Subject: Robot vacuum with a mop pad

Hello,

We sell household appliances to people in flats and small houses, mostly hard floors with thin rugs. They want one machine that vacuums and mops in a single pass while they are out. Please design us a robot vacuum with a mop pad and laser navigation. We plan on 30,000 a year.

It has to pass under furniture 110 mm off the floor and turn on the spot in a gap of 380 mm. Empty, it should weigh no more than 3.6 kg. It must hold at least 0.25 l of dust and 0.25 l of water, carrying 0.4 kg of the two together. We need 0.3 m/s, a wiped path at least 260 mm wide, 1.5 kPa of suction at the floor, and door strips of 5 mm crossed. Its water must not run out while it is parked.

Supply is 14.4 V, with 45 W at full power and at least 200 minutes in quiet mode. It must notice furniture at a push of 5 N or less, from the front or either side, and know which side was touched. Owners must empty it and clear hair without tools.

It must use our present dock: 24 V, 1 A, two sprung contacts 79 mm apart, 120 mm ahead of the robot's centre and 9 mm above the floor, with an infrared homing beam. Two side brushes come from our stock. They push onto hexagonal posts 5.5 mm across flats and need at least 150 rpm. Leave them out of the size limits, as they bend.

IEC 60335-2-2 and IEC 62133-2 apply.

The maker has moulding, die casting, presswork, machining, gear cutting, sheet metal, printing and electronics assembly, with the usual suppliers of motors, springs, seals and cells.

Kind regards

**Design reasoning**

**A body that can turn in its own gap**

The 380 mm gap settles the outline. With two driven wheels and a free caster, the robot turns about the midpoint of its wheels. A square-fronted body 330 mm wide would swing its front corners on a circle of about 480 mm. A round one of 330 mm, with its axle 8 mm behind the centre, needs 2 × (165 + 8) = 346 mm. I take the round body.

Loaded, I count on 3.2 + 0.4 = 3.6 kg, or 35 N. The hard cases are both wheels meeting a 5 mm strip together, a jammed roller, and a bump at full speed.

The battery lies ahead of the wheels, and water and dust lie behind them, so they roughly balance. A small rear roller, 0.1 mm off the floor, catches the tail. The bin sits above the deck at 34 mm and the tank below it. Side by side, water would have to be piped across under the bin to wet the whole cloth. Stacked, both outlets open straight onto it. The laser unit stands in a turret near the middle, and its cap makes the full height 98 mm.

**Wheels that drop without dragging their motors along**

Each 62 mm wheel hangs on a swinging gear case. A motor on the wheel's own axis would reach from the wheel's inner face at 104 mm in to 73 mm, into the roller chamber. I put the motor on the arm's pivot instead, 54.2 mm ahead. Its leads then only twist, through 28°, while the tyre travels 25 mm.

Four gear stages fill that length: 12:36, 14:38, 13:33 and 12:32, or 55:1. The motor's 6,000 rpm becomes 109 rpm, which is 0.35 m/s.

For the strip, one wheel carries at most half the weight, and its edge lies √(31² − 26²) = 16.9 mm ahead of the axle: 17.7 N × 16.9 mm = 0.30 N m. The motor's current limit allows 0.4 N m, against 0.12 N m running. At 0.4 N m the last pinion sees 0.4 / 0.0112 = 36 N on 3.8 mm of face. With a form factor of 0.3 that is about 45 MPa, below acetal's yield of about 65 MPa but too high for running. Strips repeat three quarters of it, so fatigue is to be worked out, also for the nylon axle gear. Acetal and nylon alternate along the train, all in grease.

The spring pulls 20 N with the wheel pushed in. At levers of 28 and 54 mm that presses the tyre down with about 10 N. The two together are less than the wheels' share of the weight, most of which I keep near the axle, so the body settles until the rear roller touches down or two ribs rest on each arm.

**Sweeping**

The side brushes need 150 rpm. Their motors turn at 3,600 rpm, and the first three ratios of the wheel train, 20.7:1, give 174 rpm at the post. The drive is rated at 0.03 N m. I order the motors of wheels, brushes and roller with the same 2 mm flatted shaft, so one brass pinion serves all five drives, and four share their first two gears.

The main roller carries four rows of nylon tufts, each beside a rubber blade, over 140 mm. The tufts reach about 1.5 mm into the floor and the blades 0.7 mm. A 7,700 rpm motor lies parallel to it and turns it at 1,230 rpm through 6.3:1. Hair will jam it. The last three gears are therefore of module 0.8 and 4 mm wide: at 0.12 N m they carry 13 N on the teeth. The output runs in a ball bearing.

**Air and water**

Dirt rises from the roller through a duct with a 56 × 14 mm mouth into the bin, crosses a pleated filter, and the air passes by a flat duct to a bought 2 kPa blower. It leaves through foam and a grille in the right flank. A rubber flap shuts the bin when the blower stops.

Plain drip holes would drain the tank in the dock. A water pump would need a wet joint at every removal of the tank. I pump air in instead, through a soft face seal. The outlet valves open at 2 kPa, while a full tank gives only 25 mm of head, 0.25 kPa. But 6 K of warming adds 2 kPa, so the closed tank needs a vent that opens when the pump stops.

**Feeling which side was touched**

The bumper rests on two fixed pins in V-shaped windows. A head-on push moves it back 3 mm; a side push rides up the 40° ramps or yaws it about the far pin. Two springs give 2 N at rest and 3 N pushed in. At full speed they take 0.008 of 0.22 J; the chassis's share is to be worked out. A single switch would report contact but not the side, so there is one at 31° on each side. The dock's beam enters through a dark band in the bumper.

**Making it**

At 30,000 a year the shells pay for moulds. Thermoformed sheet would lack the screw wells, bearing seats and sensor pockets that the shell and chassis need. ABS serves for housings, with walls mostly of 2 to 2.4 mm, thinner at the gear cases, and draft mostly of 0.6 to 1°. Where two mould halves shut on each other the edge leans 3°, which lets most hooks and windows form without slides. The sensor windows are polycarbonate, the tyres TPE. Axle and brush posts are headed steel, and the charging contacts are stamped brass, nickel-plated.

**Power and leads**

Four cells in series give 14.4 V. One string of 2.6 Ah holds 37 Wh, about 125 minutes at the 18 W I estimate for quiet running. Two strings hold 75 Wh, so eight cells it is, in a bought pack. The main board lies over the battery with sockets round its edges. Plugs differ in type or number of poles where a mix-up would do harm. The leads to the upper shell have loops, so it can stand open while plugged in.

**Building and opening it**

Contacts, cliff windows and caster go into the chassis first. Then come the arms, their housings and springs, the brush drives, the roller chamber with its drive, pump, ducts, blower, laser unit and board. The bumper drops over its pins, the shell closes over it, and eight screws from below hold the shell. Roller, guard, battery, bin and tank follow.

The owner presses a catch to draw the bin, pinches two blades to draw the tank, and opens two latches to lift out the roller. The battery is behind two screws.

**Against the brief**

- Height: met, 98 of 110 mm. Turning gap: met, 346 of 380 mm.
- Mass: 3.2 kg estimated; to be weighed.
- Dust: met, 95 cm² × 33 mm = 0.31 l beside the filter, for 0.25 l. Water: just met, 146 cm² × 18 mm = 0.26 l up to the filler's rim; to be measured. Payload of 0.4 kg: met by 0.26 kg of water and 0.14 kg of dust.
- Speed: 0.35 m/s at the motor's rated speed; to be tested on rugs.
- Wiped width: met, 281 mm of cloth flat on the floor, against 260 mm.
- Suction: to be tested. The blower gives 2 kPa, and the low duct under it is the tight place.
- Door strips: to be tested. The wheels have the torque and the roller guard clears 6.3 mm, but the rigid mop plate stands only 3.5 mm up behind its cloth, so the tail must ride over. A square front edge would catch the top 5 − 3.5 = 1.5 mm of the strip, and the cloth's front tape leaves only 1.2 mm of edge to bevel. The plate therefore slopes up at 9° from behind the tape, and carries tape and cloth on the slope. Its front edge stands 3.5 + 11.7 × tan 9° = 5.4 mm up, and its two ears, which meet the strip first, 3.5 + 20.2 × tan 9° = 6.7 mm. With the plate on the strip, the rear roller still has up to 5 − 0.1 − 1.5 = 3.4 mm to climb, which is steep for a roller of 11 mm. It needs a larger one or a ramp ahead of it.
- Water held while parked: not shown while the tank lacks that vent; then to be tested for seepage. The damp cloth still lies on the floor.
- 45 W: at risk, to be tested. Blower, laser unit, pump and shaft powers add up to 38 W. If motors and gears are only 50% efficient they lose another 10 W, and the blower must then be held below its 25 W, which costs suction.
- Quiet running: 75 Wh / 18 W = 250 minutes, but drives at rated load, laser unit and pump alone may draw 23 W, or 195 minutes. The roller must run slower; to be tested.
- Bump force: to be tested. Head-on it is 3 N plus the switches. From the side, with friction of 0.3, it nears 4 N before the switches. A push from the side presses the near switch and, after about 2.2 mm, bears on its hinge. The far one then stays only about 0.4 mm clear, so telling the sides apart and the life of the switches are to be tested too. The bumper needs a relief over that hinge.
- Emptying and hair: met, no tools.
- Dock contacts: met, 79 mm apart, 120 mm ahead and 9 mm up. Charging and homing: to be tested. Brush posts: met, 5.5 mm across flats and 174 rpm at rated motor speed.
- Both standards: to be tested.

One more weakness stays open: the wheel gear cases are closed and greased but unsealed, so fine dust will find its way in over the years. The axles need seals, not yet in the model.

design.py (build123d, millimetres) builds the pieces and their assembly, and ends with product, the parts list, where each made piece names the folder of its shop programs. Its other words: bodies: what moves as one, the first standing still; joins: how the copies of a body hold; joints: a tree, each at 0 in the pose drawn; stops: copies that meet at the end of a range; couples: gears, screws, belts and cables; followers: pushed along until they touch; springs: their two ends; cables: drawn only; order: each copy with the way it comes from, and how far; show: about six seconds of the product at work; bends: pressed aside as the other moves; limbs: a latch, tab or flap that bends as part of its piece; yearly: how many are made in a year; spec: the ratings, loads, sizes and flows of such a product; drives: what moves each axis; tools: tool points with their payload. Part 1 of 4:

FILE: design.py
"""Sizes are those of the upright robot: x to its right, y forward, z up from the floor on which it drives."""

import math

from build123d import *


# Mouldings
WALL, RIB, DRAFT, DEEP_DRAFT, PIN_DRAFT, SEAT_LAND, LEAD_IN = 2.4, 1.6, 1.0, 0.6, 0.55, 2.6, 1.0
CORNER, WIDE_CORNER, ROOT = 1, 1.2, 0.8  # inside corners: of walls of 2, of WALL, and at the foot of ribs and thin walls
SHUT_OFF = 3  # the lean of an edge along which the halves of a mould shut on each other
PILOT, HOLE, BOSS_D = 2.3, 3.2, 6.0  # for tapping screws of 2.9
SMALL_PILOT, SMALL_HOLE, SMALL_BOSS_D = 1.75, 2.5, 4.8  # for tapping screws of 2.2
PIN_D, PIN_L, PIN_SEAT, PIN_BORE, PIN_LEAD_IN = 2, 12, 1.97, 2.2, 0.4  # dowel pins ISO 2338
PIN_FLOAT, PEG_FLOAT = 0.3, 1.2  # what a slot is longer than wide, for the scatter between two mouldings

# Heights
UNDERSIDE = 10
FLOOR = UNDERSIDE + WALL
DECK = 34  # top of the chassis
ROOF, ROOF_TOP, LID, TOP = 73.4, 76.4, 79.6, 98  # the shell's roof, the top panel and the turret

# Chassis
BODY_R, FLANK_R, FRONT_R, FLAT_R, RAMP = 163.5, 160.9, 154.5, 140, 0.29
FLANK_STEP = [(150, -4.5), (170, -11.5)]
WELLS = [(59, 123), (-59, 123), (67, 24.5), (-71, 40), (146, 13), (-146, 13), (129, -82), (-129, -82)]
WELL_D, WELL_SEAT = 7, 32
LABEL_X, RATING_LABEL_Y, LABEL_DEPTH = 47, (3.5, 47), 0.3
RECESS_X, RECESS_Y, RECESS_Z = 111, -45.5, 13
STEP_Y, TANK_BAY_X = -73.6, 116.4
RAIL_X, RAIL_Y, RAIL_Z = 112, (-108, -76), (27, 29.1)
FLOOR_RIBS_X, FLOOR_RIBS_Y, RIB_H = (-50, -28, 0, 28, 50), (14, 42), 7
AIR_PORT, AIR_PORT_D, AIR_PORT_SEAT = (-101, 24), 7, (12.6, 1.1)  # x and z, the hole and its counterbore

# Charging pads and cliff sensors
PAD_X, PAD_Y, PAD_L, PAD_W, PAD_T, PAD_FACE = 39.5, 120, 21, 15, 0.4, 9
PAD_TAB_W, PAD_TAB_Y, PAD_FOLD = 5, -2, 2.5
PAD_PLATE_L, PAD_CORNER, PAD_TAB_H = PAD_L - 2.2, 1.2, FLOOR - PAD_FACE + PAD_FOLD - 0.06  # the tabs before they are folded
CLIFF_R, CLIFF_ANGLES, CLIFF_L, CLIFF_W, CLIFF_FACE, CLIFF_SEAT = 145, (0, 63, -63), 21, 5.2, 10.8, 13.6
CLIFF_BAR, CLIFF_SENSOR_Z = 1.2, CLIFF_FACE + 2
SENSOR, RECEIVER, BAFFLE_L = (18, 3.2, 10), (18, 7, 8), 6  # reflective infrared module, and the receiver for the dock's beams

# Battery
HATCH_X, HATCH_Y, HATCH_T, HATCH_GAP = 67.8, (58, 98.5), 2, 0.3
HATCH_SCREWS, HATCH_CUP_TOP = [(24.6, 102), (-24.6, 102)], 14.2
HATCH_TAB_X, HATCH_TAB_W, HATCH_LIP = 45, 10, 11.6
BAY_X, BAY_Y, BAY_TOP, PACK = 67.5, (58.8, 97.8), 52, (133, 37.5, 39)  # eight 18650 cells with strips, board and sleeve
PACK_Z, PACK_PLUG, PACK_SOCKET, PLUG_SLOT_W, HOLDER_T = 12.6, (-39, 37, 28), (11.4, 7), 23, 2

# Caster and rear roller
CASTER_Y, CASTER_R, CASTER_TURN, CASTER_TRAIL = 119.5, 19.6, -25, 7
CASTER_WHEEL_D, CASTER_WHEEL_W, CASTER_AXLE_L = 25, 20, 28
CASTER_POCKET_TOP, CASTER_TOP, STEM_BOSS_TOP = 26, 31.2, 41
STEM_HEAD, STEM_GROOVE_D = [(0, -1.2), (3.2, -1.2), (3.5, -0.9), (3.5, 0)], 3.2
STEM_GROOVE = (STEM_BOSS_TOP - CASTER_POCKET_TOP - 0.4, STEM_BOSS_TOP - CASTER_POCKET_TOP + 0.25)
REAR_ROLLER_Y, REAR_ROLLER_Z, REAR_ROLLER_D, REAR_ROLLER_W = -147.5, 5.6, 11, 5.6

# Gears as (module, teeth, profile shift)
PRESSURE_ANGLE, BACKLASH = 20, 0.08
PINION = (0.5, 12, 0.3)
FIRST_WHEEL, FIRST_PINION = (0.5, 36, -0.3), (0.5, 14, 0.3)
SECOND_WHEEL, SECOND_PINION = (0.5, 38, -0.3), (0.6, 13, 0.3)
THIRD_WHEEL, THIRD_PINION = (0.6, 33, -0.3), (0.7, 12, 0.3)
AXLE_WHEEL = (0.7, 32, -0.3)
ROLLER_PINION, IDLER, ROLLER_WHEEL, ROLLER_TIER = (0.8, 11, 0.3), (0.8, 23, -0.3), (0.8, 23, 0.3), (4.4, 8.4)  # coarse and wide, to bear a jam
FIRST_GATE_R, AXLE_GATE_R, BRUSH_GATE_R, ROLLER_GATE_R, GATE_TRACK_W, GATE_TRACK_DEPTH = 4.5, 9, 6, 7.2, 2.6, 0.5  # the gates on the wheels' faces
CASE_FLOOR, CASE_COVER, END_PLAY = 1.6, 1.5, 0.3
TIERS = [(1.9, 4.1), (4.4, 6.8), (7.1, 9.9), (10.2, 14)]  # the gears' planes, from the motor's face
PINION_Z, PINION_L, PINION_BORE, PINION_FLAT = 1.7, 4, 2.04, 0.72  # the flat is measured from the axis
MOTOR_SHAFT, MOTOR_FLAT, MOTOR_SHAFT_L, MOTOR_BOSS, MOTOR_BOSS_H, MOTOR_SCREW_R = 2, 0.7, 6, 6.4, 1.5, 8  # all motors are ordered with this shaft and face
WHEEL_MOTOR, BRUSH_MOTOR, ROLLER_MOTOR = (24.4, 30.8), (32, 19.5), (27.7, 37.8)  # sizes 370, 500 and 385
SHAFT_D, KNURL_D, BUSH_D = 3.96, 3.5, 8  # in sintered bushes 4 x 8


def polar(r, angle, about=(0, 0)):
    return about[0] + r * math.cos(math.radians(angle)), about[1] + r * math.sin(math.radians(angle))


def centres(a, b):
    return a[0] * (a[1] + b[1]) / 2


def train(start, stages, headings):
    """The axes of a gear train, from the motor on."""
    axes = [start]
    for stage, heading in zip(stages, headings):
        axes.append(polar(centres(*stage), heading, axes[-1]))
    return axes


def phases(stages, headings, output):
    """The angle at which each shaft's teeth are in mesh, given that of the last."""
    turns = [output]
    for (driver, driven), heading in zip(stages[::-1], headings[::-1]):
        turns.insert(0, heading - (turns[0] - heading - 180 - 180 / driven[1]) * driven[1] / driver[1])
    return turns


def reduction(stages):
    return math.prod(driven[1] / driver[1] for driver, driven in stages)


# Drive wheels and their arms
TRACK, TYRE_D, TYRE_W, TREAD, TREAD_BLOCKS, HUB_R, TYRE_BORE, TYRE_KEYS = 225, 62, 17, 1.4, 24, 27.7, 55, 8
WHEEL_STAGES = [(PINION, FIRST_WHEEL), (FIRST_PINION, SECOND_WHEEL), (SECOND_PINION, THIRD_WHEEL), (THIRD_PINION, AXLE_WHEEL)]
WHEEL_HEADINGS = (0, 0, 0, 0)
WHEEL_AXES = train((0, 0), WHEEL_STAGES, WHEEL_HEADINGS)
ARM_L, ARM_R, ARM_X, ARM_DROP, ARM_SWING = WHEEL_AXES[-1][0], 14.2, 121.8, 31, 28
PIVOT_Y = ARM_L * math.cos(math.radians(ARM_DROP))
ARM_RIM, ARM_KNEE, ARM_TAPER, ARM_PARTING = TIERS[3][1] + END_PLAY, 30, 0.136, 6.2
ARM_SCREWS = [(46, 13), (46, -13), (-10.5, 0)]
ARM_PIN_Z, ROLLER_PIN_Z, ROLLER_PIN_L = (0, 1, 4.2), (0, 0.9), 10  # the feet of the idlers' pins; the first is pressed home on the motor's face
AXLE_BUSH_Z, AXLE_HEAD_AF, AXLE_HEAD_H, AXLE_HEAD_Z = (-9, 2.8), 7, 3, -14.6
AXLE_SHANK = (AXLE_BUSH_Z[1] + 4.1 - AXLE_HEAD_Z, 6.9)  # plain and knurled
HUB_Z = (TRACK - TYRE_W) / 2 - ARM_X
LUG_L, LUG_W, LUG_T, LUG_ANGLE = 29, 7, 3, 90 + ARM_DROP - ARM_SWING / 2
WHEEL_OPENING = [(102.5, 33), (102.5, -37), (124, -37), (124, -21.5), (140, -21.5), (140, 14), (137.5, 41), (121.5, 41), (121.5, 33)]
SADDLE_X, TRUNNION_D, HOUSING_LOW, HOUSING_HIGH, HOUSING_T = (118.5, 121.5), 6, 50.4, 63.5, 2
ARM_STOP_X, ARM_STOPS_Y = (122.2, 124), [(-8, -3), (4, 14)]
HOUSING_SCREWS, EAR_ROOTS = [(116, -45.6), (133, -29.2), (111, 66.5)], [(116, -41), (133, -24.5), (119.5, 66.5)]
EAR_W, EAR_H, EAR_FLOOR, EAR_CUP, SPIGOT_D, SPIGOT_H, SPIGOT_TAPER = 10.4, 7, 3, 6.6, 5.6, 1.2, 20
SPRING_X, SPRING_POST_Y, SPRING_D, SPRING_WIRE = ARM_X + ARM_PARTING + LUG_T / 2, -18, 7, 0.9
EYE_D, NOSE_W, NOSE_L = 2, 4, 3.5  # for the spring's hooks
LUG_EYE = polar(LUG_L, 90 + ARM_SWING / 2, (PIVOT_Y, DECK))
WHEEL_SPRING_L = LUG_EYE[0] - SPRING_POST_Y
DROP_SWITCH, DROP_PRESS = (SPRING_X + 5.1, 31.1), 9.5  # behind the lug, which presses its lever by this angle when the wheel hangs

BRUSH_X, BRUSH_Y, DISH_R, DISH_Z, BRUSH_RING_R, BRUSH_HOLE_R, BRUSH_RING_Z = 97, 91.5, 26.5, 12.6, 13.5, 7, 10.8
BRUSH_STAGES, BRUSH_HEADINGS = WHEEL_STAGES[:3], (58, 121.5, 233.5)
BRUSH_AXES = train(tuple(-v for v in train((0, 0), BRUSH_STAGES, BRUSH_HEADINGS)[-1]), BRUSH_STAGES, BRUSH_HEADINGS)
BRUSH_CASE_Z, BRUSH_RIM, BRUSH_SCREWS = 33, TIERS[2][1] + END_PLAY, [(24, 23), (24, -23), (-15.8, 0)]
DISH_BLEND, BRUSH_COLLAR_W, BRUSH_COLLAR_H = 9, 1.2, 0.5
BRUSH_BUSH_L, POST_AF, POST_HEAD_H, POST_SLOT = 8, 5.5, 6, 1.2
POST_SHANK = (BRUSH_BUSH_L + 0.2, 5.8)  # plain and knurled

# Main roller, guard and chamber
ROLLER_Y, ROLLER_Z, ROLLER_R, ROLLER_L, ROLLER_TWIST, ROLLER_PHASE = -33.5, 20.5, 22, 144, -80, -17
CORE_R, RIDGE_R, CORE_BORE, FLANGE_R, CAP_L, CAP_KEY = 9.5, 12.5, 11.2, 13.5, 4, (19.4, 2.4)
TUFTS, TUFT_PITCH, TUFT_D, TUFT_TIP_D, TUFT_DEPTH, TUFT_ROWS = 28, 5, 2.4, 5.6, 3, (45, 135, 225, 315)
BLADE_R, BLADE_T = 21, 1
ROLLER_STAGES, ROLLER_HEADINGS = [(PINION, FIRST_WHEEL), (ROLLER_PINION, IDLER), (IDLER, ROLLER_WHEEL)], (0, 0, 0)
ROLLER_AXES = train((0, 0), ROLLER_STAGES, ROLLER_HEADINGS)
DRIVE_L, DRIVE_X, DRIVE_RISE, DRIVE_R, DRIVE_RIM = ROLLER_AXES[-1][0], 87.8, 28, 12, ROLLER_TIER[1] + END_PLAY
IDLER_FOOT, ROLLER_MOTOR_RPM = 2.6, 7700
DRIVE_EARS, DRIVE_SCREWS, BEARING_BOSS_D, PEG_AF = [(DRIVE_L, -17), (25, -17)], [(17.5, 12.6), (34, -12.6), (-12, 0)], 22.6, 5
BULGE_R, BULGE_X = 15.7, 101.4
GUARD_X, GUARD_Y, GUARD_FACE, GUARD_T, MOUTH_X, MOUTH_Y = 85, (-68, -9.6), 6.8, 2, 76, (-52, -14.5)
GUARD_FLANGE, NUB_X, SWEPT_R = (-89, 8.4), 25, ROLLER_R + 0.4
GUARD_SCREWS, LATCH_X, LATCH_W, LATCH_EDGE = [(x, -60.3) for x in (-65, -22, 22, 65)], 45, 22, -69.8
LIP_L, LIP_BAR_Z, LIP_BAR_Y, LIP_WALL_Y, SCOOP_X = 2 * MOUTH_X - 1, 10.2, (-62.2, -54.4), (-58.2, -56.2), 28
CHAMBER_R, CHAMBER_T, SHELF, DUCT_X, DUCT_TOP = 23.2, 2, 24, 30, 56
CHAMBER_SCREWS = [(-70, -0.5), (30, -0.5), (91.5, -62), (-91.5, -62)]

# Bumper
BUMPER_R, BUMPER_T, BUMPER_END, BUMPER_TRAVEL, BUMPER_TOP = 165, 2.8, 3.5, 3, ROOF_TOP - 0.4
RIM_R, RIM_Z, RIM_SCREW_R, RIM_SCREW_ANGLES, RIM_RIBS, RIM_RIB_PITCH = 155, (15.5, 18.5), 160.6, (10.3, 27, 46.3, 65.7, 84), 27, 6.7
RELIEF_R, RELIEF_ANGLES = 157, (55, 70)
TONGUE_X, TONGUE_Y, TONGUE_Z, END_TONGUE_X, END_TONGUE_Y = (30, 53), 138.6, (34.3, 36.3), 146, (23, 29)
BUMPER_PARTING, BUFFER_X, BUMPER_FLOAT, END_SWING = sum(TONGUE_Z) / 2, (12, 28), 3.2, (4, 5.2)  # it floats sideways; as it yaws, its ends swing across and back
STOP_PIN, STOP_PIN_D, CENTRING_ANGLE = (41, 146), 3.6, 40
BUMP_SWITCH_R, BUMP_SWITCH_ANGLE, FINGER_R, FINGER_W = 142.5, 31, 151.1, 20
BUMPER_SPRING_X, BUMPER_SPRING_L, BUMPER_SPRING_D, BUMPER_SPRING_WIRE = 33, 14, 6, 0.4
BAND_Z, BAND_ANGLE, WALL_SENSOR_ANGLE, WALL_SENSOR_GAP = 58, 64, -54, (26, 68.5)

# Bin, blower and tank
BIN_BAY_X, BIN_X, BIN_FRONT, BIN_Z, BIN_T = (-120, 46), (-119.5, 43.5), -75.8, (34.1, 69.7), 2
BIN_GATE, TANK_GATE, GATE_LANE_W, GATE_LANE_DEPTH = (-38, -115), (7, -110), 7, 0.6
BIN_LEAD_IN, BIN_LID_Z, LID_SEAL_W, LID_SEAL_T = 3, (71.1, 73.1), 3.5, 2
HINGES_X, HINGE, KNUCKLE_W, KNUCKLE_R, LID_SWING = (-85, 20), (BIN_FRONT + 3, BIN_Z[1]), 6.8, 2.6, 95
NICHE_X, NICHE_Y, GRIP_TOP, GRIP_T = (-22, 23), -145, 46, 2.6
SNAP_X, SNAP_Y, SNAP_Z, SNAP_T, SNAP_BARB, SNAP_SWING = (-18, -6), NICHE_Y - 1.9, 58, 1.5, 0.7, 4
BIN_INLET_X, FLAP_Z, FLAP_ROOT, FLAP_LAP, FLAP_T, FLAP_SWING = 25, (38.5, 63), 19, 2, 0.5, 60
INLET_X, INLET_Z, OUTLET_Y, OUTLET_Z, SEAL_LAND = 28, (41, 55), (-133, -85), (41, 64.5), 5
COLLAR_X, COLLAR_Y, COLLAR_TOP = INLET_X + SEAL_LAND + 1, (STEP_Y + 0.2, STEP_Y + 4.2), INLET_Z[1] + SEAL_LAND + 1  # the faces that the bin's gaskets press on
RISER_Y, RISER_TOP = (OUTLET_Y[0] - SEAL_LAND - 1.5, OUTLET_Y[1] + SEAL_LAND + 1.5), OUTLET_Z[1] + SEAL_LAND + 0.5
FILTER_X, FILTER_Y, FILTER_Z, FILTER_FRAME = (29.6, 38.6), (-150.3, -78.3), (BIN_Z[0] + BIN_T, 68.5), 4
RISER_RAMP = (2, 5)
CATCH_ROOT, CATCH_Y, CATCH_SWING, BARB_X, BARB_Y, BUTTON_X, BUTTON_Z, MAGNET_AT = -16, -151.5, 6.5, (-2, 3), -159, (3, 21), 57, (-60, -82.2)
REED_Y, REED_SIZE = -68.4, (4, 18)  # it stands upright, as the magnet's axis does
BLOWER, BLOWER_R, BLOWER_Z, IMPELLER, IMPELLER_R = (92, -85), 32, 46.7, (94, -87), 26
BLOWER_EARS, BLOWER_SEAT, SNOUT_X, SNOUT_Y = [(80, -122), (103, -47.6), (61, -60)], 45, 132, (-71, -53)
FAN_DUCT_TOP, FAN_DUCT_SCREWS, FOAM_T, RING_T = 44.6, [(68, -80), (68, -108)], 4, 3
SLEEVE_D, SLEEVE_L, EXHAUST_Y, EXHAUST_Z, EXHAUST_H = 3.6, 4.6, (-74, -35), BLOWER_Z + 8.5, 23
TANK_X, TANK_FRONT, TANK_Z, TANK_T, TANK_FLANGE_X = 110, -74, (9.3, 31.3), 2, 115.7
FILLER, NOZZLES, VALVE_D, VALVE_FLANGE = (-50, -115), [(50, -88), (-50, -88)], 4, (6, 0.7)
COUPLING_LIP = [(1.1, -0.1), (4.2, -0.1), (5.3, -1.1), (5.9, -0.7)]
GUIDE_W, GUIDE_Z, GUIDE_PLAY = 2.4, 29, 0.3
PINCH_NICHE_X, PINCH_NICHE_Y, PINCH_X, PINCH_Y, PINCH_SWING = (10.5, 33), -142, (13.6, 15.2), (-159, -146), 4
HORN_Y, HORN_TOP, HORN_CATCH = (-151, -146), DECK - 0.5, 1.1
PUMP_X, PUMP_Y, PUMP_D, PUMP_SCREWS, PUMP_SEAT = -92.5, (-3, 29), 12, [(-82.5, 8), (-82.5, 21)], 23

# Mop
MOP_FRONT, MOP_Z, CLOTH_T, BINDING_T, NOTCH_X, NOTCH_Y = -71.5, (3.5, 5.5), 4, 0.3, 18, -139
MOP_HOOK_Y, MOP_HOOK_Z, MOP_HOOK_T, MOP_BARB = (-98, -88), 16, 1.4, 0.6
TAPE_T, FRONT_TAPE_X, FRONT_TAPE_Y = 0.4, 133, (-83.2, -73.2)
MOP_BEND = (-83.7, 9)  # where the mop's front begins to slope up, and its angle

# Lidar, keys and boards
LIDAR_Y, LIDAR_Z, LIDAR_R, LIDAR_MOTOR_X, BELT_Z, BELT_D, PULLEY_R = -8, 60, 30, -46, 10, 1.5, 4
LIDAR_FEET = [(28, 22, DECK), (-28, 22, DECK), (40, ROLLER_Y, 53), (-40, ROLLER_Y, 53)]
TURRET_R, TURRET_LEGS = 39, [polar(35, angle, (0, LIDAR_Y)) for angle in (0, 120, 240)]
KEYS, KEY_D, KEY_BOARD, KEY_BOARD_Z, KEY_SCREWS = [(-12, 127), (12, 127)], 14, (64, 18), 66, [(-28, 127), (28, 127)]
BOARD, BOARD_Y, BOARD_Z, BOARD_T, BOARD_SCREWS = (128, 76), 78, 58.2, 1.6, [(x, y) for x in (-46, 46) for y in (66, 91)]
SPEAKER, POWER_SWITCH = (-72, 14), (-160.3, -20.5, 62)
SWITCH_HINGE, SWITCH_T, LEVER_SWING = (-5.4, 5.3), 5.8, 12
PANEL_R, ROOF_RIBS_X, ROOF_RIBS_Y = 161, (-100, -70), (63, 93.5)  # the panel lies behind the pushed-in bumper
SHELL_GATE = (0, 55)
PEG_R, PEG_ANGLES = 140, (20, 160, 215, 325)
PANEL_PEGS = [polar(PEG_R, angle) for angle in PEG_ANGLES]
SIDES = (1, -1)  # right, left


# Sketches and drafted features

def polygon(points, radius=0):
    with BuildSketch(mode=Mode.PRIVATE) as shape:
        Polygon(*points, align=None)
        if radius:
            fillet(shape.vertices(), radius)
    return shape.sketch


def oblong(xs, ys, radius=0):
    (x0, x1), (y0, y1) = sorted(xs), sorted(ys)
    return polygon([(x0, y0), (x1, y0), (x1, y1), (x0, y1)], radius)


def circles(d, points=((0, 0),)):
    with BuildSketch(mode=Mode.PRIVATE) as shape:
        with Locations(*points):
            Circle(d / 2)
    return shape.sketch


def slot(start, end, width):
    with BuildSketch(mode=Mode.PRIVATE) as shape:
        SlotCenterPoint(((start[0] + end[0]) / 2, (start[1] + end[1]) / 2), end, width)
    return shape.sketch


def hexagon(across_flats):
    return polygon([polar(across_flats / math.sqrt(3), 60 * k) for k in range(6)])


def segment(radius, xs, ys, corner=0):
    """What lies of a circle about the origin within a rectangle."""
    with BuildSketch(mode=Mode.PRIVATE) as shape:
        Circle(radius)
        add(oblong(xs, ys), mode=Mode.INTERSECT)
        if corner:
            fillet(shape.vertices(), corner)
    return shape.sketch


def sector(half_angle, reach=400):
    return polygon([(0, 0), polar(reach, 90 - half_angle), (0, reach), polar(reach, 90 + half_angle)])


def span(middle, width):
    return middle - width / 2, middle + width / 2


def sided(side, values):
    """x values, or points, for the right (1) or the left (-1) side."""
    return [(side * v[0], *v[1:]) if isinstance(v, tuple) else side * v for v in values]


def both(points):
    return [*points, *sided(-1, points)]


def prism(sketch, start, end, taper=DRAFT):
    """The sketch at height start, drawn to height end, narrowing on its way."""
    solids = []
    for face in sketch.faces():
        solid = Solid.extrude(face, (0, 0, end - start))
        if taper:
            sides = [side for side in solid.faces() if abs(side.normal_at().Z) < 0.5]
            solid = solid.draft(sides, Plane.XY, taper * math.copysign(1, end - start))
        solids.append(solid.moved(Pos(0, 0, start)))
    return solids[0] if len(solids) == 1 else Part(solids)


def pad(sketch, start, end, taper=DRAFT):
    add(prism(sketch, start, end, taper))


def pocket(sketch, start, end, taper=DRAFT):
    add(prism(sketch, start, end, taper), mode=Mode.SUBTRACT)


def cut(solid):
    add(solid, mode=Mode.SUBTRACT)


def clip(solid):
    add(solid, mode=Mode.INTERSECT)


def rounded(solid, mouth, radius=CORNER):
    """With all its edges rounded, but those that lie at the height of its mouth."""
    rim = at_height(solid, mouth)
    return solid.fillet(radius, [edge for edge in solid.edges() if edge not in rim])


def at_height(solid, z):
    return [edge for edge in solid.edges() if all(abs(edge.position_at(t).Z - z) < 1e-4 for t in (0, 0.4, 1))]


def hollowing(solid, inset, mouth, radius=CORNER):
    """A body as it is, or the room that an inset leaves of it, with rounded corners."""
    return rounded(solid, mouth, radius) if inset else solid


def roofed(solid, top, radius=CORNER):
    """With the edges rounded that lie at that height."""
    return solid.fillet(radius, at_height(solid, top))


def footed(solid, foot, radius=CORNER):
    """With a fillet round its foot, where it stands on a wall, or hangs from one, at that height."""
    wall = prism(oblong(span(0, 500), span(0, 500)), foot, foot + math.copysign(20, foot - solid.center().Z), 0)
    whole = wall + solid
    return whole.fillet(radius, [edge for edge in at_height(whole, foot) if edge.length < 499]) - wall


def blend(chosen, radius=ROOT):
    """Fillets those of the chosen edges that are inside corners."""
    rims = [(face, face.edges()) for face in faces()]
    normals = lambda edge: [face.normal_at(edge @ 0.5) for face, rim in rims if edge in rim]
    fillet([edge for edge in chosen if (pair := normals(edge))[0].get_angle(pair[-1]) > 30 and edge.is_interior], radius)


def holes(d, points, start, end):
    pocket(circles(d, points), start, end, 0)


def pilot_holes(d, points, mouth, floor):
    return prism(circles(d + 0.1, points), mouth, floor, PIN_DRAFT)


def seats(d, points, mouth, floor, lead_in=LEAD_IN):
    """Straight where they grip, with a lead-in from the mouth."""
    land = floor + math.copysign(min(SEAT_LAND, abs(mouth - floor)), mouth - floor)
    holes(d, points, floor, land)
    if abs(mouth - land) > 0.01:
        pocket(circles(d, points), land, mouth, -lead_in)


def pin_hole(axis, mouth, floor, play=0):
    """It takes the free end of an idler's pin, which a countersink leads in. With play it is a slot along x."""
    r = PIN_D / 2 + 0.02
    if play:
        outline = slot(*[(x, axis[1]) for x in span(axis[0], play)], 2 * r)
        pocket(outline, mouth + PIN_LEAD_IN, floor, 0)
        pocket(outline, mouth + PIN_LEAD_IN, mouth, -45)
    else:
        cut(Pos(axis) * turned([(0, mouth), (r + PIN_LEAD_IN, mouth), (r, mouth + PIN_LEAD_IN), (r, floor), (0, floor)]))


def gate_track(axis, radius, face, way=1):
    """A ring in a cover or a floor, in which what is left of a wheel's gate runs clear."""
    pocket(circles(2 * radius + GATE_TRACK_W, [axis]) - circles(2 * radius - GATE_TRACK_W, [axis]), face, face + way * GATE_TRACK_DEPTH, 0)


def along_x(sketch, xs):
    """A sketch in y and z, drawn along x."""
    return Plane.YZ.location * prism(sketch, min(xs), max(xs), 0)


def along_y(sketch, ys):
    """A sketch in x and z, drawn along y."""
    return Plane.XZ.location * prism(sketch, -max(ys), -min(ys), 0)


def rib(sketch, xs, start, end, taper=DRAFT):
    """A sketch in y and z between two drafted sides."""
    with BuildPart(mode=Mode.PRIVATE) as solid:
        add(along_x(sketch, (min(xs) - 1, max(xs) + 1)))
        clip(prism(oblong(xs, (-200, 200)), start, end, taper))
    return solid.part


def arch(y, z, radius, foot, taper=DRAFT):
    """A round top with legs that spread down (or up) to foot, in y and z."""
    way, spread = math.copysign(1, z - foot), radius + abs(z - foot) * math.tan(math.radians(taper))
    with BuildSketch(mode=Mode.PRIVATE) as shape:
        with BuildLine():
            ThreePointArc((y - radius, z), (y, z + way * radius), (y + radius, z))
            Polyline((y + radius, z), (y + spread, foot), (y - spread, foot), (y - radius, z))
        make_face()
    return shape.sketch


def turned(points, bends=None):
    """A profile of radii and heights, revolved about z. Its corners between the two heights of bends are rounded."""
    with BuildPart(mode=Mode.PRIVATE) as solid:
        with BuildSketch(Plane.XZ) as profile:
            add(polygon(points))
            if bends:
                fillet(profile.vertices().filter_by_position(Axis.Y, *bends), WIDE_CORNER)
        revolve(axis=Axis.Z)
    return Rot(0, 0, -90) * solid.part


def toothed(module, teeth, shift):
    pitch, pressure = module * teeth / 2, math.radians(PRESSURE_ANGLE)
    base, tip, root = pitch * math.cos(pressure), pitch + module * (1 + shift), pitch - module * (1.25 - shift)
    involute = lambda angle: math.tan(angle) - angle
    thickness = module * (math.pi / 2 + 2 * shift * math.tan(pressure)) - BACKLASH
    half = lambda r: math.degrees(thickness / (2 * pitch) + involute(pressure) - involute(math.acos(min(base / r, 1))))
    flank = lambda middle, side: [polar(r, middle + side * half(r)) for r in (root, pitch + module * shift, tip)]
    with BuildSketch(mode=Mode.PRIVATE) as shape:
        with BuildLine():
            for k in range(teeth):
                rising, falling, following = flank(360 * k / teeth, -1), flank(360 * k / teeth, 1), flank(360 * (k + 1) / teeth, -1)
                ThreePointArc(*rising)
                Line(rising[2], falling[2])
                ThreePointArc(*falling)
                Line(falling[0], following[0])
        make_face()
    return shape.sketch


# Chassis

def flank_outline(inset=0):
    (x0, y0), (x1, y1) = FLANK_STEP
    return polygon([(-x1, y1 - inset), (-x1, -x1), (x1, -x1), (x1, y1 - inset), (x0, y0 - inset), (-x0, y0 - inset)])


def tub(inset):
    """The chassis as a solid, or with an inset the room in it, whose bends are rounded. Its nose is set back for the bumper."""
    edge = FLANK_R - 0.2 - inset
    foot, bends = ([(130, 5), (147.1, 14.8)], (FLOOR + 1, DECK - 1)) if inset else ([(146.4, 5)], None)
    with BuildPart(mode=Mode.PRIVATE) as body:
        add(turned([(0, 5), *foot, (151.2 - inset, 19 + inset / 2), (FRONT_R - 0.2 - inset, 22 + inset / 2), (FRONT_R - inset, DECK), (0, DECK)], bends))
        pad(flank_outline(inset), DECK, 5)
        clip(turned([(0, UNDERSIDE + inset), (FLAT_R, UNDERSIDE + inset), (edge, UNDERSIDE + inset + (edge - FLAT_R) * RAMP), (FLANK_R - inset, DECK), (0, DECK)], bends))
    return body.part


def dish(inset):
    """Its floor blends into the underside."""
    rim, top, blend = DISH_R + inset, DISH_Z + inset, DISH_BLEND + inset
    depth = DISH_Z - UNDERSIDE + 0.1
    with BuildPart(mode=Mode.PRIVATE) as hollow:
        with BuildSketch(Plane.XZ):
            with BuildLine():
                floor = (rim - math.sqrt(depth * (2 * blend - depth)), top)
                Polyline(floor, (0, top), (0, 5), (rim, 5), (rim, top - depth))
                TangentArc(floor, (rim, top - depth), tangent=(1, 0))
            make_face()
        revolve(axis=Axis.Z)
    return Rot(0, 0, -90) * hollow.part


def hatch_outline(grow=0):
    with BuildSketch(mode=Mode.PRIVATE) as shape:
        add(oblong((-HATCH_X - grow, HATCH_X + grow), (HATCH_Y[0] - grow, HATCH_Y[1] + grow), 2))
        for x, y in HATCH_SCREWS:
            add(oblong(span(x, 12 + 2 * grow), (HATCH_Y[0] + 5, y + 5.2 + grow), 2))
    return shape.sketch


def cliff_places():
    return [Rot(0, 0, angle) * Pos(0, CLIFF_R, 0) for angle in CLIFF_ANGLES]


def cliff_bar(width):
    """It parts the window right up to the sensor, so that only the floor can return the beam."""
    return prism(oblong(span(0, width), span(0, 2 * CLIFF_W)), CLIFF_FACE, CLIFF_SENSOR_Z, 0)


def guard_opening():
    with BuildPart(mode=Mode.PRIVATE) as opening:
        pad(oblong(span(0, 2 * GUARD_X + 0.6), (GUARD_Y[0] - 0.3, GUARD_Y[1] + 0.3), 3), 0, FLOOR, 0)
        for side in SIDES:
            pad(oblong(span(side * LATCH_X, LATCH_W + 3), (LATCH_EDGE, ROLLER_Y)), 0, FLOOR, 0)
    return opening.part


def tab_slots():
    """They free the lips under the hatch's tabs. The left one widens, so that a finger reaches the pack's plug from the empty bay."""
    ys, top = (HATCH_Y[0] - 2.6, BAY_Y[0] + 0.9), BAY_TOP + WALL
    right, left = (prism(oblong(span(side * HATCH_TAB_X, HATCH_TAB_W + 1.1), ys), HATCH_LIP, top, -SHUT_OFF) for side in SIDES)
    return [right, left + prism(oblong(span(PACK_PLUG[0] - 1, PLUG_SLOT_W), (ys[0] - 1, ys[1] + 1)), FLOOR + RIB_H, top, -SHUT_OFF)]


def rail_windows():
    """They free the upper faces of the tank's rails."""
    return [prism(oblong(sided(side, (RAIL_X - 0.4, TANK_BAY_X + 0.2)), (RAIL_Y[0] - 0.4, RAIL_Y[1] + 0.4)), DECK, RAIL_Z[1], SHUT_OFF) for side in SIDES]


def horn_slots():
    """A ramp bends each of the tank's blades inward, and its horn springs out again ahead of a square step."""
    horn, step = PINCH_X[1] - 0.2, HORN_Y[0] - 0.2
    lane, notch = (PINCH_X[0] - 2, horn - HORN_CATCH), horn + 0.4
    outline = [(lane[0], HORN_Y[1] + 1), (lane[0], -BODY_R), (notch + 1.2, -BODY_R), (lane[1], step - 3), (lane[1], step), (notch, step), (notch, HORN_Y[1] + 1)]
    return [prism(polygon(sided(side, outline)), DECK, DECK - WALL, 0) for side in SIDES]


def gate_lanes():
    """What is left of the sprues of bin and tank runs in them, clear of the deck."""
    lane = lambda x, y: slot((x, -2 * BODY_R), (x, y + 2), GATE_LANE_W)
    return [prism(lane(*BIN_GATE), DECK, DECK - GATE_LANE_DEPTH, 10), prism(lane(*TANK_GATE), DECK - WALL, DECK - WALL + GATE_LANE_DEPTH, 10)]


def switch_pins(at):
    return [(x, at[1]) for x in span(at[0], 6.5)]


def bump_switch_turn(side):
    return Rot(0, 0, -side * BUMP_SWITCH_ANGLE)


def brush_case_place(side):
    return Location(Plane((side * BRUSH_X, BRUSH_Y, BRUSH_CASE_Z), x_dir=(-side, 0, 0), z_dir=(0, 0, -1)))


def wall_ties(width):
    """They join the outermost screw bosses to the wall."""
    with BuildSketch(mode=Mode.PRIVATE) as ties:
        for x, y in WELLS[4:]:
            add(Rot(0, 0, math.degrees(math.atan2(y, x))) * oblong((math.hypot(x, y), BODY_R + 2), span(0, width)))
    return ties.sketch


def chassis_room():
    """The room in the chassis, less the backs of its recesses, its wells and its wheel walls."""
    with BuildPart(mode=Mode.PRIVATE) as room:
        add(tub(WALL))
        pocket(oblong(span(0, 2 * (TANK_BAY_X + WALL)), (-200, STEP_Y + WALL + 0.4)), 5, DECK, DEEP_DRAFT)
        cut(footed(prism(hatch_outline(2), FLOOR, UNDERSIDE + 2 * HATCH_T, 0), FLOOR, WIDE_CORNER))
        cut(footed(prism(circles(2 * (CASTER_R + 3), [(0, CASTER_Y)]), FLOOR, DECK), FLOOR, WIDE_CORNER))
        cut(footed(prism(circles(WELL_D + 3.3, WELLS[:4]), FLOOR, DECK), FLOOR, ROOT))
        pocket(circles(WELL_D + 3.4, WELLS[4:]), UNDERSIDE, DECK)
        pocket(wall_ties(WELL_D + 1), UNDERSIDE, DECK)
        for side in SIDES:
            cut(Pos(side * BRUSH_X, BRUSH_Y) * dish(WALL))
            cut(footed(prism(oblong(sided(side, (RECESS_X - 2, 170)), (-130, RECESS_Y + 2)), FLOOR, RECESS_Z + WALL), FLOOR, WIDE_CORNER))
            cut(footed(prism(oblong(sided(side, (100.3, 126.2)), (-41.7, 35.2), 2), FLOOR, DECK, DEEP_DRAFT), FLOOR, ROOT))
            pocket(polygon(sided(side, [(122, 30), (122, -25.4), (142.2, -25.4), (142.2, 49.5), (147, 49.5), (147, 57), (139.85, 57), (139.85, 30)])), UNDERSIDE, DECK, DEEP_DRAFT)
            pad(polygon(sided(side, [(102.2, 33.3), (102.2, -39.7), (124.3, -39.7), (124.3, -23.4), (140.3, -23.4), (140.3, 41.5), (121.2, 41.5), (121.2, 33.3)]), CORNER), DECK, FLOOR, DEEP_DRAFT)
            pad(oblong(sided(side, (99, 122)), (32, 36)), DECK, 23, 0)  # the front wall passes under the motor
            pocket(oblong(span(side * HOUSING_SCREWS[1][0], 4.6), (HOUSING_SCREWS[1][1], -24.5)), UNDERSIDE, DECK, DEEP_DRAFT)
            cut(footed(prism(oblong(sided(side, SADDLE_X), (33.3, PIVOT_Y + ARM_R + 2.6)), FLOOR, DECK, DEEP_DRAFT), FLOOR, ROOT))
            pocket(slot((side * STOP_PIN[0], STOP_PIN[1]), (side * STOP_PIN[0] * 1.1, STOP_PIN[1] * 1.1), STOP_PIN_D + 0.8), UNDERSIDE, DECK, DEEP_DRAFT)  # carries the bumper's pin
        pocket(circles(SMALL_BOSS_D + 0.4, brush_bosses()), UNDERSIDE, BRUSH_CASE_Z - BRUSH_RIM - CASE_COVER)
    return room.part


def brush_bosses():
    return [tuple((brush_case_place(side) * Pos(point)).position)[:2] for side in SIDES for point in BRUSH_SCREWS]


def chassis_recesses():
    """What is sunk into the underside."""
    recesses = [rounded(prism(oblong(span(0, 2 * TANK_BAY_X), (-200, STEP_Y + 0.3)), UNDERSIDE - 1, DECK - WALL, DEEP_DRAFT), UNDERSIDE - 1, ROOT),
                prism(oblong(span(0, 2 * LABEL_X), RATING_LABEL_Y, 3), UNDERSIDE, UNDERSIDE + LABEL_DEPTH, 0)]
    for side in SIDES:
        recesses += [Pos(side * BRUSH_X, BRUSH_Y) * dish(0), prism(oblong(sided(side, (RECESS_X, 170)), (-130, RECESS_Y)), UNDERSIDE - 1, RECESS_Z)]
    return recesses


def underside_pads():
    with BuildPart(mode=Mode.PRIVATE) as pads:
        pad(polygon([(14.6, 141), (-14.6, 141), (-22.4, 123), (-19.4, 110), (19.4, 110), (22.4, 123)]), UNDERSIDE + 1, UNDERSIDE - 0.5, 0)  # skid round the caster
        pad(circles(2 * BRUSH_RING_R, both([(BRUSH_X, BRUSH_Y)])), DISH_Z, BRUSH_RING_Z, 10)
        pad(circles(2 * (BRUSH_HOLE_R + BRUSH_COLLAR_W), both([(BRUSH_X, BRUSH_Y)])), BRUSH_RING_Z, BRUSH_RING_Z - BRUSH_COLLAR_H, 10)
        pad(polygon([(0, 2 - FLANK_R), (GUIDE_W / 2, 6 - FLANK_R), (GUIDE_W / 2, STEP_Y + 1), (-GUIDE_W / 2, STEP_Y + 1), (-GUIDE_W / 2, 6 - FLANK_R)]), DECK - WALL, GUIDE_Z)  # guides the tank
        add(rib(Pos(ROLLER_Y, ROLLER_Z) * segment(BULGE_R, (-20, 20), (-20, FLOOR - ROLLER_Z)), (GUARD_X, BULGE_X), FLOOR, 0))  # over the roller's last gear
        for side in SIDES:
            pad(oblong(sided(side, (121, 124)), (RECESS_Y - 9, RECESS_Y + 1)), RECESS_Z, UNDERSIDE + 0.5, 0)
            pad(oblong(span(side * PAD_X, PAD_L + 5), span(PAD_Y, PAD_W + 6), 1.5), UNDERSIDE + 1, PAD_FACE + PAD_T, 0)
            pad(oblong(sided(side, (RAIL_X, TANK_BAY_X + 1)), RAIL_Y), *RAIL_Z, 0)  # the tank's rail
    return pads.part


def battery_bay():
    """Its walls, the holder of the pack's socket, and the ribs and bosses that carry the main board."""
    rear, front = span(BOARD_Y, BOARD[1])
    with BuildPart(mode=Mode.PRIVATE) as bay:
        pad(oblong(span(0, 2 * (BAY_X + 1.5)), (BAY_Y[0] - WALL, BAY_Y[1] + 1.9), 2), FLOOR, BAY_TOP + WALL, DEEP_DRAFT)
        pad(oblong(FLOOR_RIBS_X[:2], span(PACK_PLUG[1], HOLDER_T + 0.3)), FLOOR, PACK_PLUG[2] + PACK_SOCKET[1] / 2, DEEP_DRAFT)
        pocket(oblong(span(PACK_PLUG[0], PACK_SOCKET[0] + 0.4), span(PACK_PLUG[1], 2 * HOLDER_T)), PACK_PLUG[2] + PACK_SOCKET[1] / 2, PACK_PLUG[2] - PACK_SOCKET[1] / 2)
        pad(circles(12, HATCH_SCREWS), FLOOR, HATCH_CUP_TOP + 2)
        pad(circles(BOSS_D, HATCH_SCREWS), FLOOR, HATCH_CUP_TOP + 10)
        pad(circles(SMALL_BOSS_D, BOARD_SCREWS), BAY_TOP + WALL, BOARD_Z)
        for side in SIDES:
            for x, ys in ((56, (rear + 6, BAY_Y[0] - 1)), (16, (rear + 1, BAY_Y[0] - 1)), (56, (BAY_Y[1] + 1, front - 4))):
                pad(oblong(span(side * x, 2.2), ys), FLOOR, BOARD_Z, DEEP_DRAFT)
        fillet([edge for edge in bay.edges() if edge.length > PACK[2] and abs(edge.center().X) < BAY_X - 5 and edge.is_interior], ROOT)
        for side in SIDES:
            pad(oblong(span(side * 10, 2), (BAY_Y[1] + 6, front - 1)), DECK, BOARD_Z, DEEP_DRAFT)
    return bay.part


def bumper_seats():
    """Pins that guide the bumper, and the seats of its springs and switches."""
    foot, top, bed = TONGUE_Y - BUMPER_SPRING_L, BUMPER_PARTING + 3.5, BUMPER_PARTING - SWITCH_T / 2
    with BuildPart(mode=Mode.PRIVATE) as seats:
        for side in SIDES:
            ramp = [(foot - 0.1, FLOOR), (foot - 0.1, top), (foot - 6.4, top + 9), (foot - 7.4, top + 9), (foot - 7.8, FLOOR)]
            add(rib(polygon(ramp), span(side * BUMPER_SPRING_X, 2.2), FLOOR, ROOF, DEEP_DRAFT))  # its ramp squeezes the spring as the bumper is lowered
            pad(oblong(span(side * BUMPER_SPRING_X, 7), (foot - 2, foot + 0.25)), FLOOR, top, DEEP_DRAFT)
            pad(oblong(span(side * BUMPER_SPRING_X, 2), (foot - 1, foot + 9)), FLOOR, BUMPER_PARTING - BUMPER_SPRING_D / 2 - 0.1, DEEP_DRAFT)
            pad(bump_switch_turn(side) * oblong(span(0, 11), span(BUMP_SWITCH_R, 3)), FLOOR, bed, DEEP_DRAFT)
            pad(bump_switch_turn(side) * circles(1.9, switch_pins((0, BUMP_SWITCH_R))), bed, bed + SWITCH_T - 0.4, 0)
        pad(circles(STOP_PIN_D, both([STOP_PIN])), DECK, TONGUE_Z[1], 0)
    return seats.part


def floor_ribs():
    with BuildPart(mode=Mode.PRIVATE) as ribs:
        for y in FLOOR_RIBS_Y:
            pad(oblong((-78, 78), span(y, RIB)), FLOOR, FLOOR + RIB_H)
        for x in FLOOR_RIBS_X:
            pad(oblong(span(x, RIB), (FLOOR_RIBS_Y[0], BAY_Y[0] - 1)), FLOOR, FLOOR + RIB_H)
    return footed(ribs.part, FLOOR, ROOT)


SCREW_BOSSES = [(CHAMBER_SCREWS, FLOOR, SHELF), ([foot[:2] for foot in LIDAR_FEET[:2]], FLOOR, DECK), (both(HOUSING_SCREWS), FLOOR, DECK),
                (BLOWER_EARS[:1], DECK, BLOWER_SEAT), (BLOWER_EARS[1:2], FLOOR, BLOWER_SEAT)]
SMALL_BOSSES = [(PUMP_SCREWS, FLOOR, PUMP_SEAT), (FAN_DUCT_SCREWS, DECK, FAN_DUCT_TOP - 2)]


def chassis_bosses():
    bosses = [footed(prism(circles(BOSS_D + 0.4, points), foot, top, DEEP_DRAFT), foot, ROOT) for points, foot, top in SCREW_BOSSES]
    bosses += [footed(prism(circles(SMALL_BOSS_D, points), foot, top), foot, ROOT) for points, foot, top in SMALL_BOSSES]
    spigots = prism(circles(SPIGOT_D, both(HOUSING_SCREWS[::2])), DECK, DECK + SPIGOT_H, SPIGOT_TAPER)  # they bring the halves of the arm's bearings in line
    return [*bosses, spigots, footed(prism(circles(8.4, [(0, CASTER_Y)]), DECK, STEM_BOSS_TOP), DECK)]


def air_port():
    return along_y(circles(AIR_PORT_D, [AIR_PORT]), (-200, STEP_Y + 4)) + along_y(circles(AIR_PORT_SEAT[0], [AIR_PORT]), (-200, STEP_Y + AIR_PORT_SEAT[1]))


def chassis_openings():
    openings = [prism(circles(WELL_D, WELLS), UNDERSIDE, WELL_SEAT),
                prism(circles(2 * BRUSH_HOLE_R + 0.2, both([(BRUSH_X, BRUSH_Y)])), BRUSH_RING_Z - BRUSH_COLLAR_H, DISH_Z + WALL),
                roofed(prism(circles(2 * CASTER_R + 1.6, [(0, CASTER_Y)]), UNDERSIDE - 1, DECK - WALL), DECK - WALL, WIDE_CORNER),
                roofed(prism(oblong(span(0, 2 * BAY_X), BAY_Y, 1.5), UNDERSIDE, BAY_TOP, DEEP_DRAFT), BAY_TOP),
                prism(hatch_outline(), UNDERSIDE - 1, UNDERSIDE + HATCH_T, 0),
                prism(circles(9, HATCH_SCREWS), UNDERSIDE + HATCH_T, HATCH_CUP_TOP, 0),
                rib(circles(2 * (BULGE_R - 2.2), [(ROLLER_Y, ROLLER_Z)]), (GUARD_X - 2, BULGE_X - 2), FLOOR + 1, 0) & prism(oblong((0, 200), (-100, 0)), 0, FLOOR, 0),
                guard_opening(), *tab_slots(), *rail_windows(), *horn_slots(), *gate_lanes(), air_port()]
    for place in cliff_places():
        openings += [place * prism(oblong(span(0, CLIFF_L + 3.6), span(0, CLIFF_W + 1.1), 2), 22, CLIFF_SEAT, DEEP_DRAFT),
                     place * (prism(oblong(span(0, CLIFF_L), span(0, CLIFF_W), 2), 5, CLIFF_SEAT, 0) - cliff_bar(CLIFF_BAR))]
    for side in SIDES:
        openings += [prism(oblong(span(x, 1.3), span(PAD_Y + PAD_TAB_Y, PAD_TAB_W + 0.6)), PAD_FACE, FLOOR, 0) for x in span(side * PAD_X, PAD_L - 0.7)]
        openings += [prism(polygon(sided(side, WHEEL_OPENING)), UNDERSIDE - 1, FLOOR + ROOT, 0),
                     along_x(circles(2 * ARM_R, [(PIVOT_Y, DECK)]), sided(side, (SADDLE_X[0] - 1, SADDLE_X[1] + 1))),  # lower halves of the arm's bearings
                     along_x(circles(TRUNNION_D + 0.2, [(PIVOT_Y, DECK)]), sided(side, (139, 143)))]
    return openings


def chassis_holes():
    pilots = [(PILOT, points, top, max(foot + 2, top - 19)) for points, foot, top in SCREW_BOSSES] + [(SMALL_PILOT, points, top, foot) for points, foot, top in SMALL_BOSSES]
    pilots += [(PILOT, HATCH_SCREWS, HATCH_CUP_TOP, HATCH_CUP_TOP + 8.5), (SMALL_PILOT, BOARD_SCREWS, BOARD_Z, BAY_TOP + 1.1),
               (SMALL_PILOT, brush_bosses(), BRUSH_CASE_Z - BRUSH_RIM - CASE_COVER, DISH_Z + 2)]
    return [*[pilot_holes(*sizes) for sizes in pilots], prism(circles(PILOT + 0.1, both(HOUSING_SCREWS[::2])), DECK, DECK + SPIGOT_H, 0), prism(circles(HOLE, WELLS), WELL_SEAT, DECK, 0), prism(circles(SHAFT_D + 0.24, [(0, CASTER_Y)]), CASTER_TOP, STEM_BOSS_TOP, 0)]


def make_chassis():
    with BuildPart() as chassis:
        add(tub(0))
        add([place * prism(oblong(span(0, CLIFF_L + 5), span(0, CLIFF_W + 4), 2), CLIFF_SEAT + 2, CLIFF_FACE) for place in cliff_places()])
        cut(chassis_room())
        add([battery_bay(), bumper_seats(), floor_ribs(), *chassis_bosses()])
        cut(chassis_recesses())
        add(underside_pads())
        cut(chassis_openings())
        pad(circles(8.4, [(0, CASTER_Y)]), DECK - WALL, CASTER_TOP)  # the caster's thrust face
        cut(chassis_holes())
    return chassis.part

def make_battery_hatch():
    with BuildPart() as hatch:
        pad(hatch_outline(-HATCH_GAP), UNDERSIDE, UNDERSIDE + HATCH_T, 0)
        pad(circles(8.4, HATCH_SCREWS), UNDERSIDE + HATCH_T, HATCH_CUP_TOP, 0)
        holes(6, HATCH_SCREWS, UNDERSIDE, UNDERSIDE + 2.5)
        holes(HOLE, HATCH_SCREWS, UNDERSIDE, HATCH_CUP_TOP)
        pocket(oblong(span(0, 2 * LABEL_X), (HATCH_Y[0] + 1.7, HATCH_Y[1] - 1.7), 3), UNDERSIDE, UNDERSIDE + LABEL_DEPTH, 0)
        for side in SIDES:
            pad(oblong(span(side * HATCH_TAB_X, HATCH_TAB_W), (HATCH_Y[0] - 1.7, HATCH_Y[0] + 0.4)), HATCH_LIP + 0.1, HATCH_LIP + 1.7, 0)
            pad(oblong(span(side * HATCH_TAB_X, HATCH_TAB_W), (HATCH_Y[0] + 0.4, HATCH_Y[0] + 4)), UNDERSIDE + HATCH_T, HATCH_LIP + 1.7, 0)
        for x in range(-56, 57, 28):
            pad(oblong(span(x, 1.2), (BAY_Y[0] + 2, BAY_Y[1] - 2)), UNDERSIDE + HATCH_T, PACK_Z - 0.1, 0)  # ribs under the pack
    return hatch.part


def charging_pad(folded):
    """A contact plate with two tabs, which pass through the floor and are folded over behind it."""
    x, top, bend = PAD_L / 2 - PAD_T / 2, FLOOR - PAD_FACE + PAD_T / 2, 1.5 * PAD_T
    end = [(x, top), (x - PAD_FOLD, top)] if folded else [(x, PAD_TAB_H)]
    with BuildPart() as contact:
        with BuildSketch(Plane.XZ.offset(-PAD_TAB_Y)):
            with BuildLine():
                FilletPolyline(*sided(-1, end[::-1]), (-x, PAD_T / 2), (x, PAD_T / 2), *end, radius=bend)
            trace(line_width=PAD_T)
        extrude(amount=PAD_TAB_W / 2, both=True)
        pad(oblong(span(0, PAD_PLATE_L), span(0, PAD_W), PAD_CORNER), 0, PAD_T, 0)
    return contact.part


def make_charging_pad():
    return charging_pad(folded=True)


def make_cliff_window():
    with BuildPart() as window:
        pad(oblong(span(0, CLIFF_L - 0.2), span(0, CLIFF_W - 0.2), 2), CLIFF_FACE + 0.4, CLIFF_SEAT, 0)
        pad(oblong(span(0, CLIFF_L + 3), span(0, CLIFF_W + 0.6), 2), CLIFF_SEAT, 19)
        pocket(oblong(span(0, SENSOR[0] + 0.3), span(0, SENSOR[1] + 0.2)), 19, CLIFF_SENSOR_Z, DEEP_DRAFT)
        cut(cliff_bar(CLIFF_BAR + 0.3))
    return window.part


# Caster

def axle_seat(z, mouth):
    """A seat into which a pin snaps from below, in y and z."""
    with BuildSketch(mode=Mode.PRIVATE) as seat:
        add(circles(PIN_D + 0.02, [(0, z)]))
        add(polygon([(-0.8, z), (-0.8, z - 1), (-1.2, mouth), (1.2, mouth), (0.8, z - 1), (0.8, z)]))
    return seat.sketch


def make_caster_body():
    wheel = lambda grow: oblong(span(0, CASTER_WHEEL_W + 1 + 2 * grow), (-2 * CASTER_R, CASTER_WHEEL_D / 2 - CASTER_TRAIL + 1 + grow), 4 + grow)
    with BuildPart(mode=Mode.PRIVATE) as room:
        add(turned([(0, 9.5), (CASTER_R - 5.5, 9.5), (CASTER_R - 2.2, 12.6), (CASTER_R - 1.8, CASTER_TOP), (0, CASTER_TOP)], (9, 13)))
        pocket(wheel(2), 5, CASTER_POCKET_TOP + 2)
        pocket(oblong(span(0, CASTER_AXLE_L + 4), span(-CASTER_TRAIL, 4.4)), 5, CASTER_WHEEL_D / 2 + 3)
        pocket(circles(8), 5, CASTER_TOP, 0)
    with BuildPart() as body:
        add(turned([(0, 7.5), (CASTER_R - 4.8, 7.5), (CASTER_R - 2, 9), (CASTER_R - 0.3, 11.6), (CASTER_R, CASTER_POCKET_TOP + 2), (4, CASTER_POCKET_TOP + 2), (4, CASTER_TOP - 0.05), (0, CASTER_TOP - 0.05)]))
        cut(room.part)
        cut(roofed(prism(wheel(0), 5, CASTER_POCKET_TOP), CASTER_POCKET_TOP))
        cut(Pos(0, -CASTER_TRAIL) * along_x(axle_seat(CASTER_WHEEL_D / 2, 7), span(0, CASTER_AXLE_L + 0.4)))
        holes(7.4, [(0, 0)], CASTER_POCKET_TOP, CASTER_POCKET_TOP + 0.6)
        holes(SHAFT_D + 0.2, [(0, 0)], CASTER_POCKET_TOP, CASTER_TOP)
    return body.part


def make_caster_wheel():
    r, half = CASTER_WHEEL_D / 2, CASTER_WHEEL_W / 2
    with BuildPart() as wheel:
        with BuildSketch(Plane.XZ):
            with BuildLine():
                ThreePointArc((r - 3, -half), (r, 0), (r - 3, half))
                Polyline((r - 3, half), (r - 4.8, half), (r - 5.2, 1.2), (3.2, 1.2), (3, half + 0.2), (PIN_BORE / 2 + 0.08, half + 0.2), (PIN_BORE / 2, SEAT_LAND),
                         (PIN_BORE / 2, -SEAT_LAND), (PIN_BORE / 2 + 0.08, -half - 0.2), (3, -half - 0.2), (3.2, -1.2), (r - 5.2, -1.2), (r - 4.8, -half), (r - 3, -half))
            make_face()
        revolve(axis=Axis.Z)
    return wheel.part


def stem_shank():
    r, seat, tip = SHAFT_D / 2, CASTER_TOP - CASTER_POCKET_TOP - 0.7, STEM_GROOVE[1] + 1.6
    return [(r + 0.14, 0), (r + 0.14, seat), (r, seat + 0.3), (r, tip - 0.3), (r - 0.3, tip), (0, tip)]


def make_caster_stem():
    """From the underside of its head, with a groove for an E-clip DIN 6799 3.2."""
    with BuildPart() as stem:
        add(turned(STEM_HEAD + stem_shank()))
        add(Pos(0, 0, STEM_GROOVE[0]) * make_ring(STEM_GROOVE_D, 2 * SHAFT_D, STEM_GROOVE[1] - STEM_GROOVE[0]), mode=Mode.SUBTRACT)
    return stem.part


def make_rear_roller():
    with BuildPart() as roller:
        r, half = REAR_ROLLER_D / 2, REAR_ROLLER_W / 2
        add(turned([(PIN_BORE / 2, -half), (r - 1, -half), (r - 0.2, 1 - half), (r, 0), (r - 0.2, half - 1), (r - 1, half), (PIN_BORE / 2, half)]))
        for way in SIDES:
            add(turned([(2.3, way * half), (2.6, way * 1.4), (3.3, way * 1.4), (3.6, way * half)]), mode=Mode.SUBTRACT)
    return roller.part


# Gears; teeth and pins run in a silicone grease

def make_pinion():
    with BuildPart() as pinion:
        pad(toothed(*PINION), 0, PINION_L, 0)
        pocket(segment(PINION_BORE / 2, (-PINION_BORE, PINION_FLAT), span(0, 2 * PINION_BORE)), 0, PINION_L, 0)
    return pinion.part


def compound_gear(wheel, pinion, tiers):
    (low, high), (_, top) = tiers
    with BuildPart() as gear:
        pad(toothed(*wheel), low, high, 0)
        pad(toothed(*pinion), high, top, 0)
        holes(PIN_BORE, [(0, 0)], low, top)
    return gear.part


def make_first_gear():
    return compound_gear(FIRST_WHEEL, FIRST_PINION, TIERS[0:2])


def make_second_gear():
    return compound_gear(SECOND_WHEEL, SECOND_PINION, TIERS[1:3])


def make_third_gear():
    return compound_gear(THIRD_WHEEL, THIRD_PINION, TIERS[2:4])


def make_roller_first_gear():
    return compound_gear(FIRST_WHEEL, ROLLER_PINION, [TIERS[0], ROLLER_TIER])


def make_axle_gear():
    with BuildPart() as gear:
        pad(toothed(*AXLE_WHEEL), *TIERS[3], 0)
        pad(circles(7), TIERS[3][0], AXLE_BUSH_Z[1] + 4.2)
        cut(turned([(3.6, TIERS[3][1]), (3.9, TIERS[3][1] - 1.6), (7.7, TIERS[3][1] - 1.6), (8, TIERS[3][1])]))
        holes(KNURL_D - 0.08, [(0, 0)], 0, TIERS[3][1])
    return gear.part


def make_brush_gear():
    with BuildPart() as gear:
        pad(toothed(*THIRD_WHEEL), *TIERS[2], 0)
        pad(circles(6.6), TIERS[2][0], TIERS[0][1])
        holes(KNURL_D - 0.08, [(0, 0)], 0, TIERS[2][1])
    return gear.part


def make_idler_gear():
    with BuildPart() as gear:
        pad(toothed(*IDLER), *ROLLER_TIER, 0)
        pad(circles(4.8), ROLLER_TIER[0], IDLER_FOOT, 0)
        cut(turned([(2.6, ROLLER_TIER[1]), (2.8, ROLLER_TIER[0] + 2), (5.8, ROLLER_TIER[0] + 2), (6, ROLLER_TIER[1])]))
        holes(PIN_BORE, [(0, 0)], 0, ROLLER_TIER[1])
    return gear.part


def make_roller_gear():
    """Its hub sits in a bearing 6800, and takes the roller's square peg."""
    with BuildPart() as gear:
        pad(toothed(*ROLLER_WHEEL), *ROLLER_TIER, 0)
        pad(circles(12), ROLLER_TIER[0], 0)
        pad(circles(10.09), 0, -5, 0)
        pocket(oblong(span(0, PEG_AF + 0.25), span(0, PEG_AF + 0.25)), -5, 0.5, DEEP_DRAFT)
        pocket(circles(7), ROLLER_TIER[1], 2.5)
        pocket(circles(12), ROLLER_TIER[1], ROLLER_TIER[0] + 2)
    return gear.part


# Wheel modules

def motor_seat(at=(0, 0), heading=0):
    holes(MOTOR_BOSS + 0.1, [at], 0, CASE_FLOOR)
    holes(2.8, motor_screws(at, heading), 0, CASE_FLOOR)


def motor_screws(at=(0, 0), heading=0):
    return [polar(MOTOR_SCREW_R, heading + 90 * side, at) for side in SIDES]


def arm_rim(s):
    """The arm grows slimmer toward its pivot."""
    return ARM_RIM - max(ARM_KNEE - s, 0) * ARM_TAPER


def arm_slab(low, high):
    stations = (-45, ARM_KNEE, 100)
    return along_y(polygon([(s, arm_rim(s) + low) for s in stations] + [(s, arm_rim(s) + high) for s in stations[::-1]]), (-50, 50))


def spring_eye():
    """An eye for a hook, and the notches that leave a nose round it; the spring runs along x."""
    with BuildSketch(mode=Mode.PRIVATE) as shape:
        Circle(EYE_D / 2)
        for way in SIDES:
            add(oblong((-0.1, 2 * NOSE_L), sided(way, (NOSE_W / 2, SPRING_D / 2 + 0.4))))
    return shape.sketch
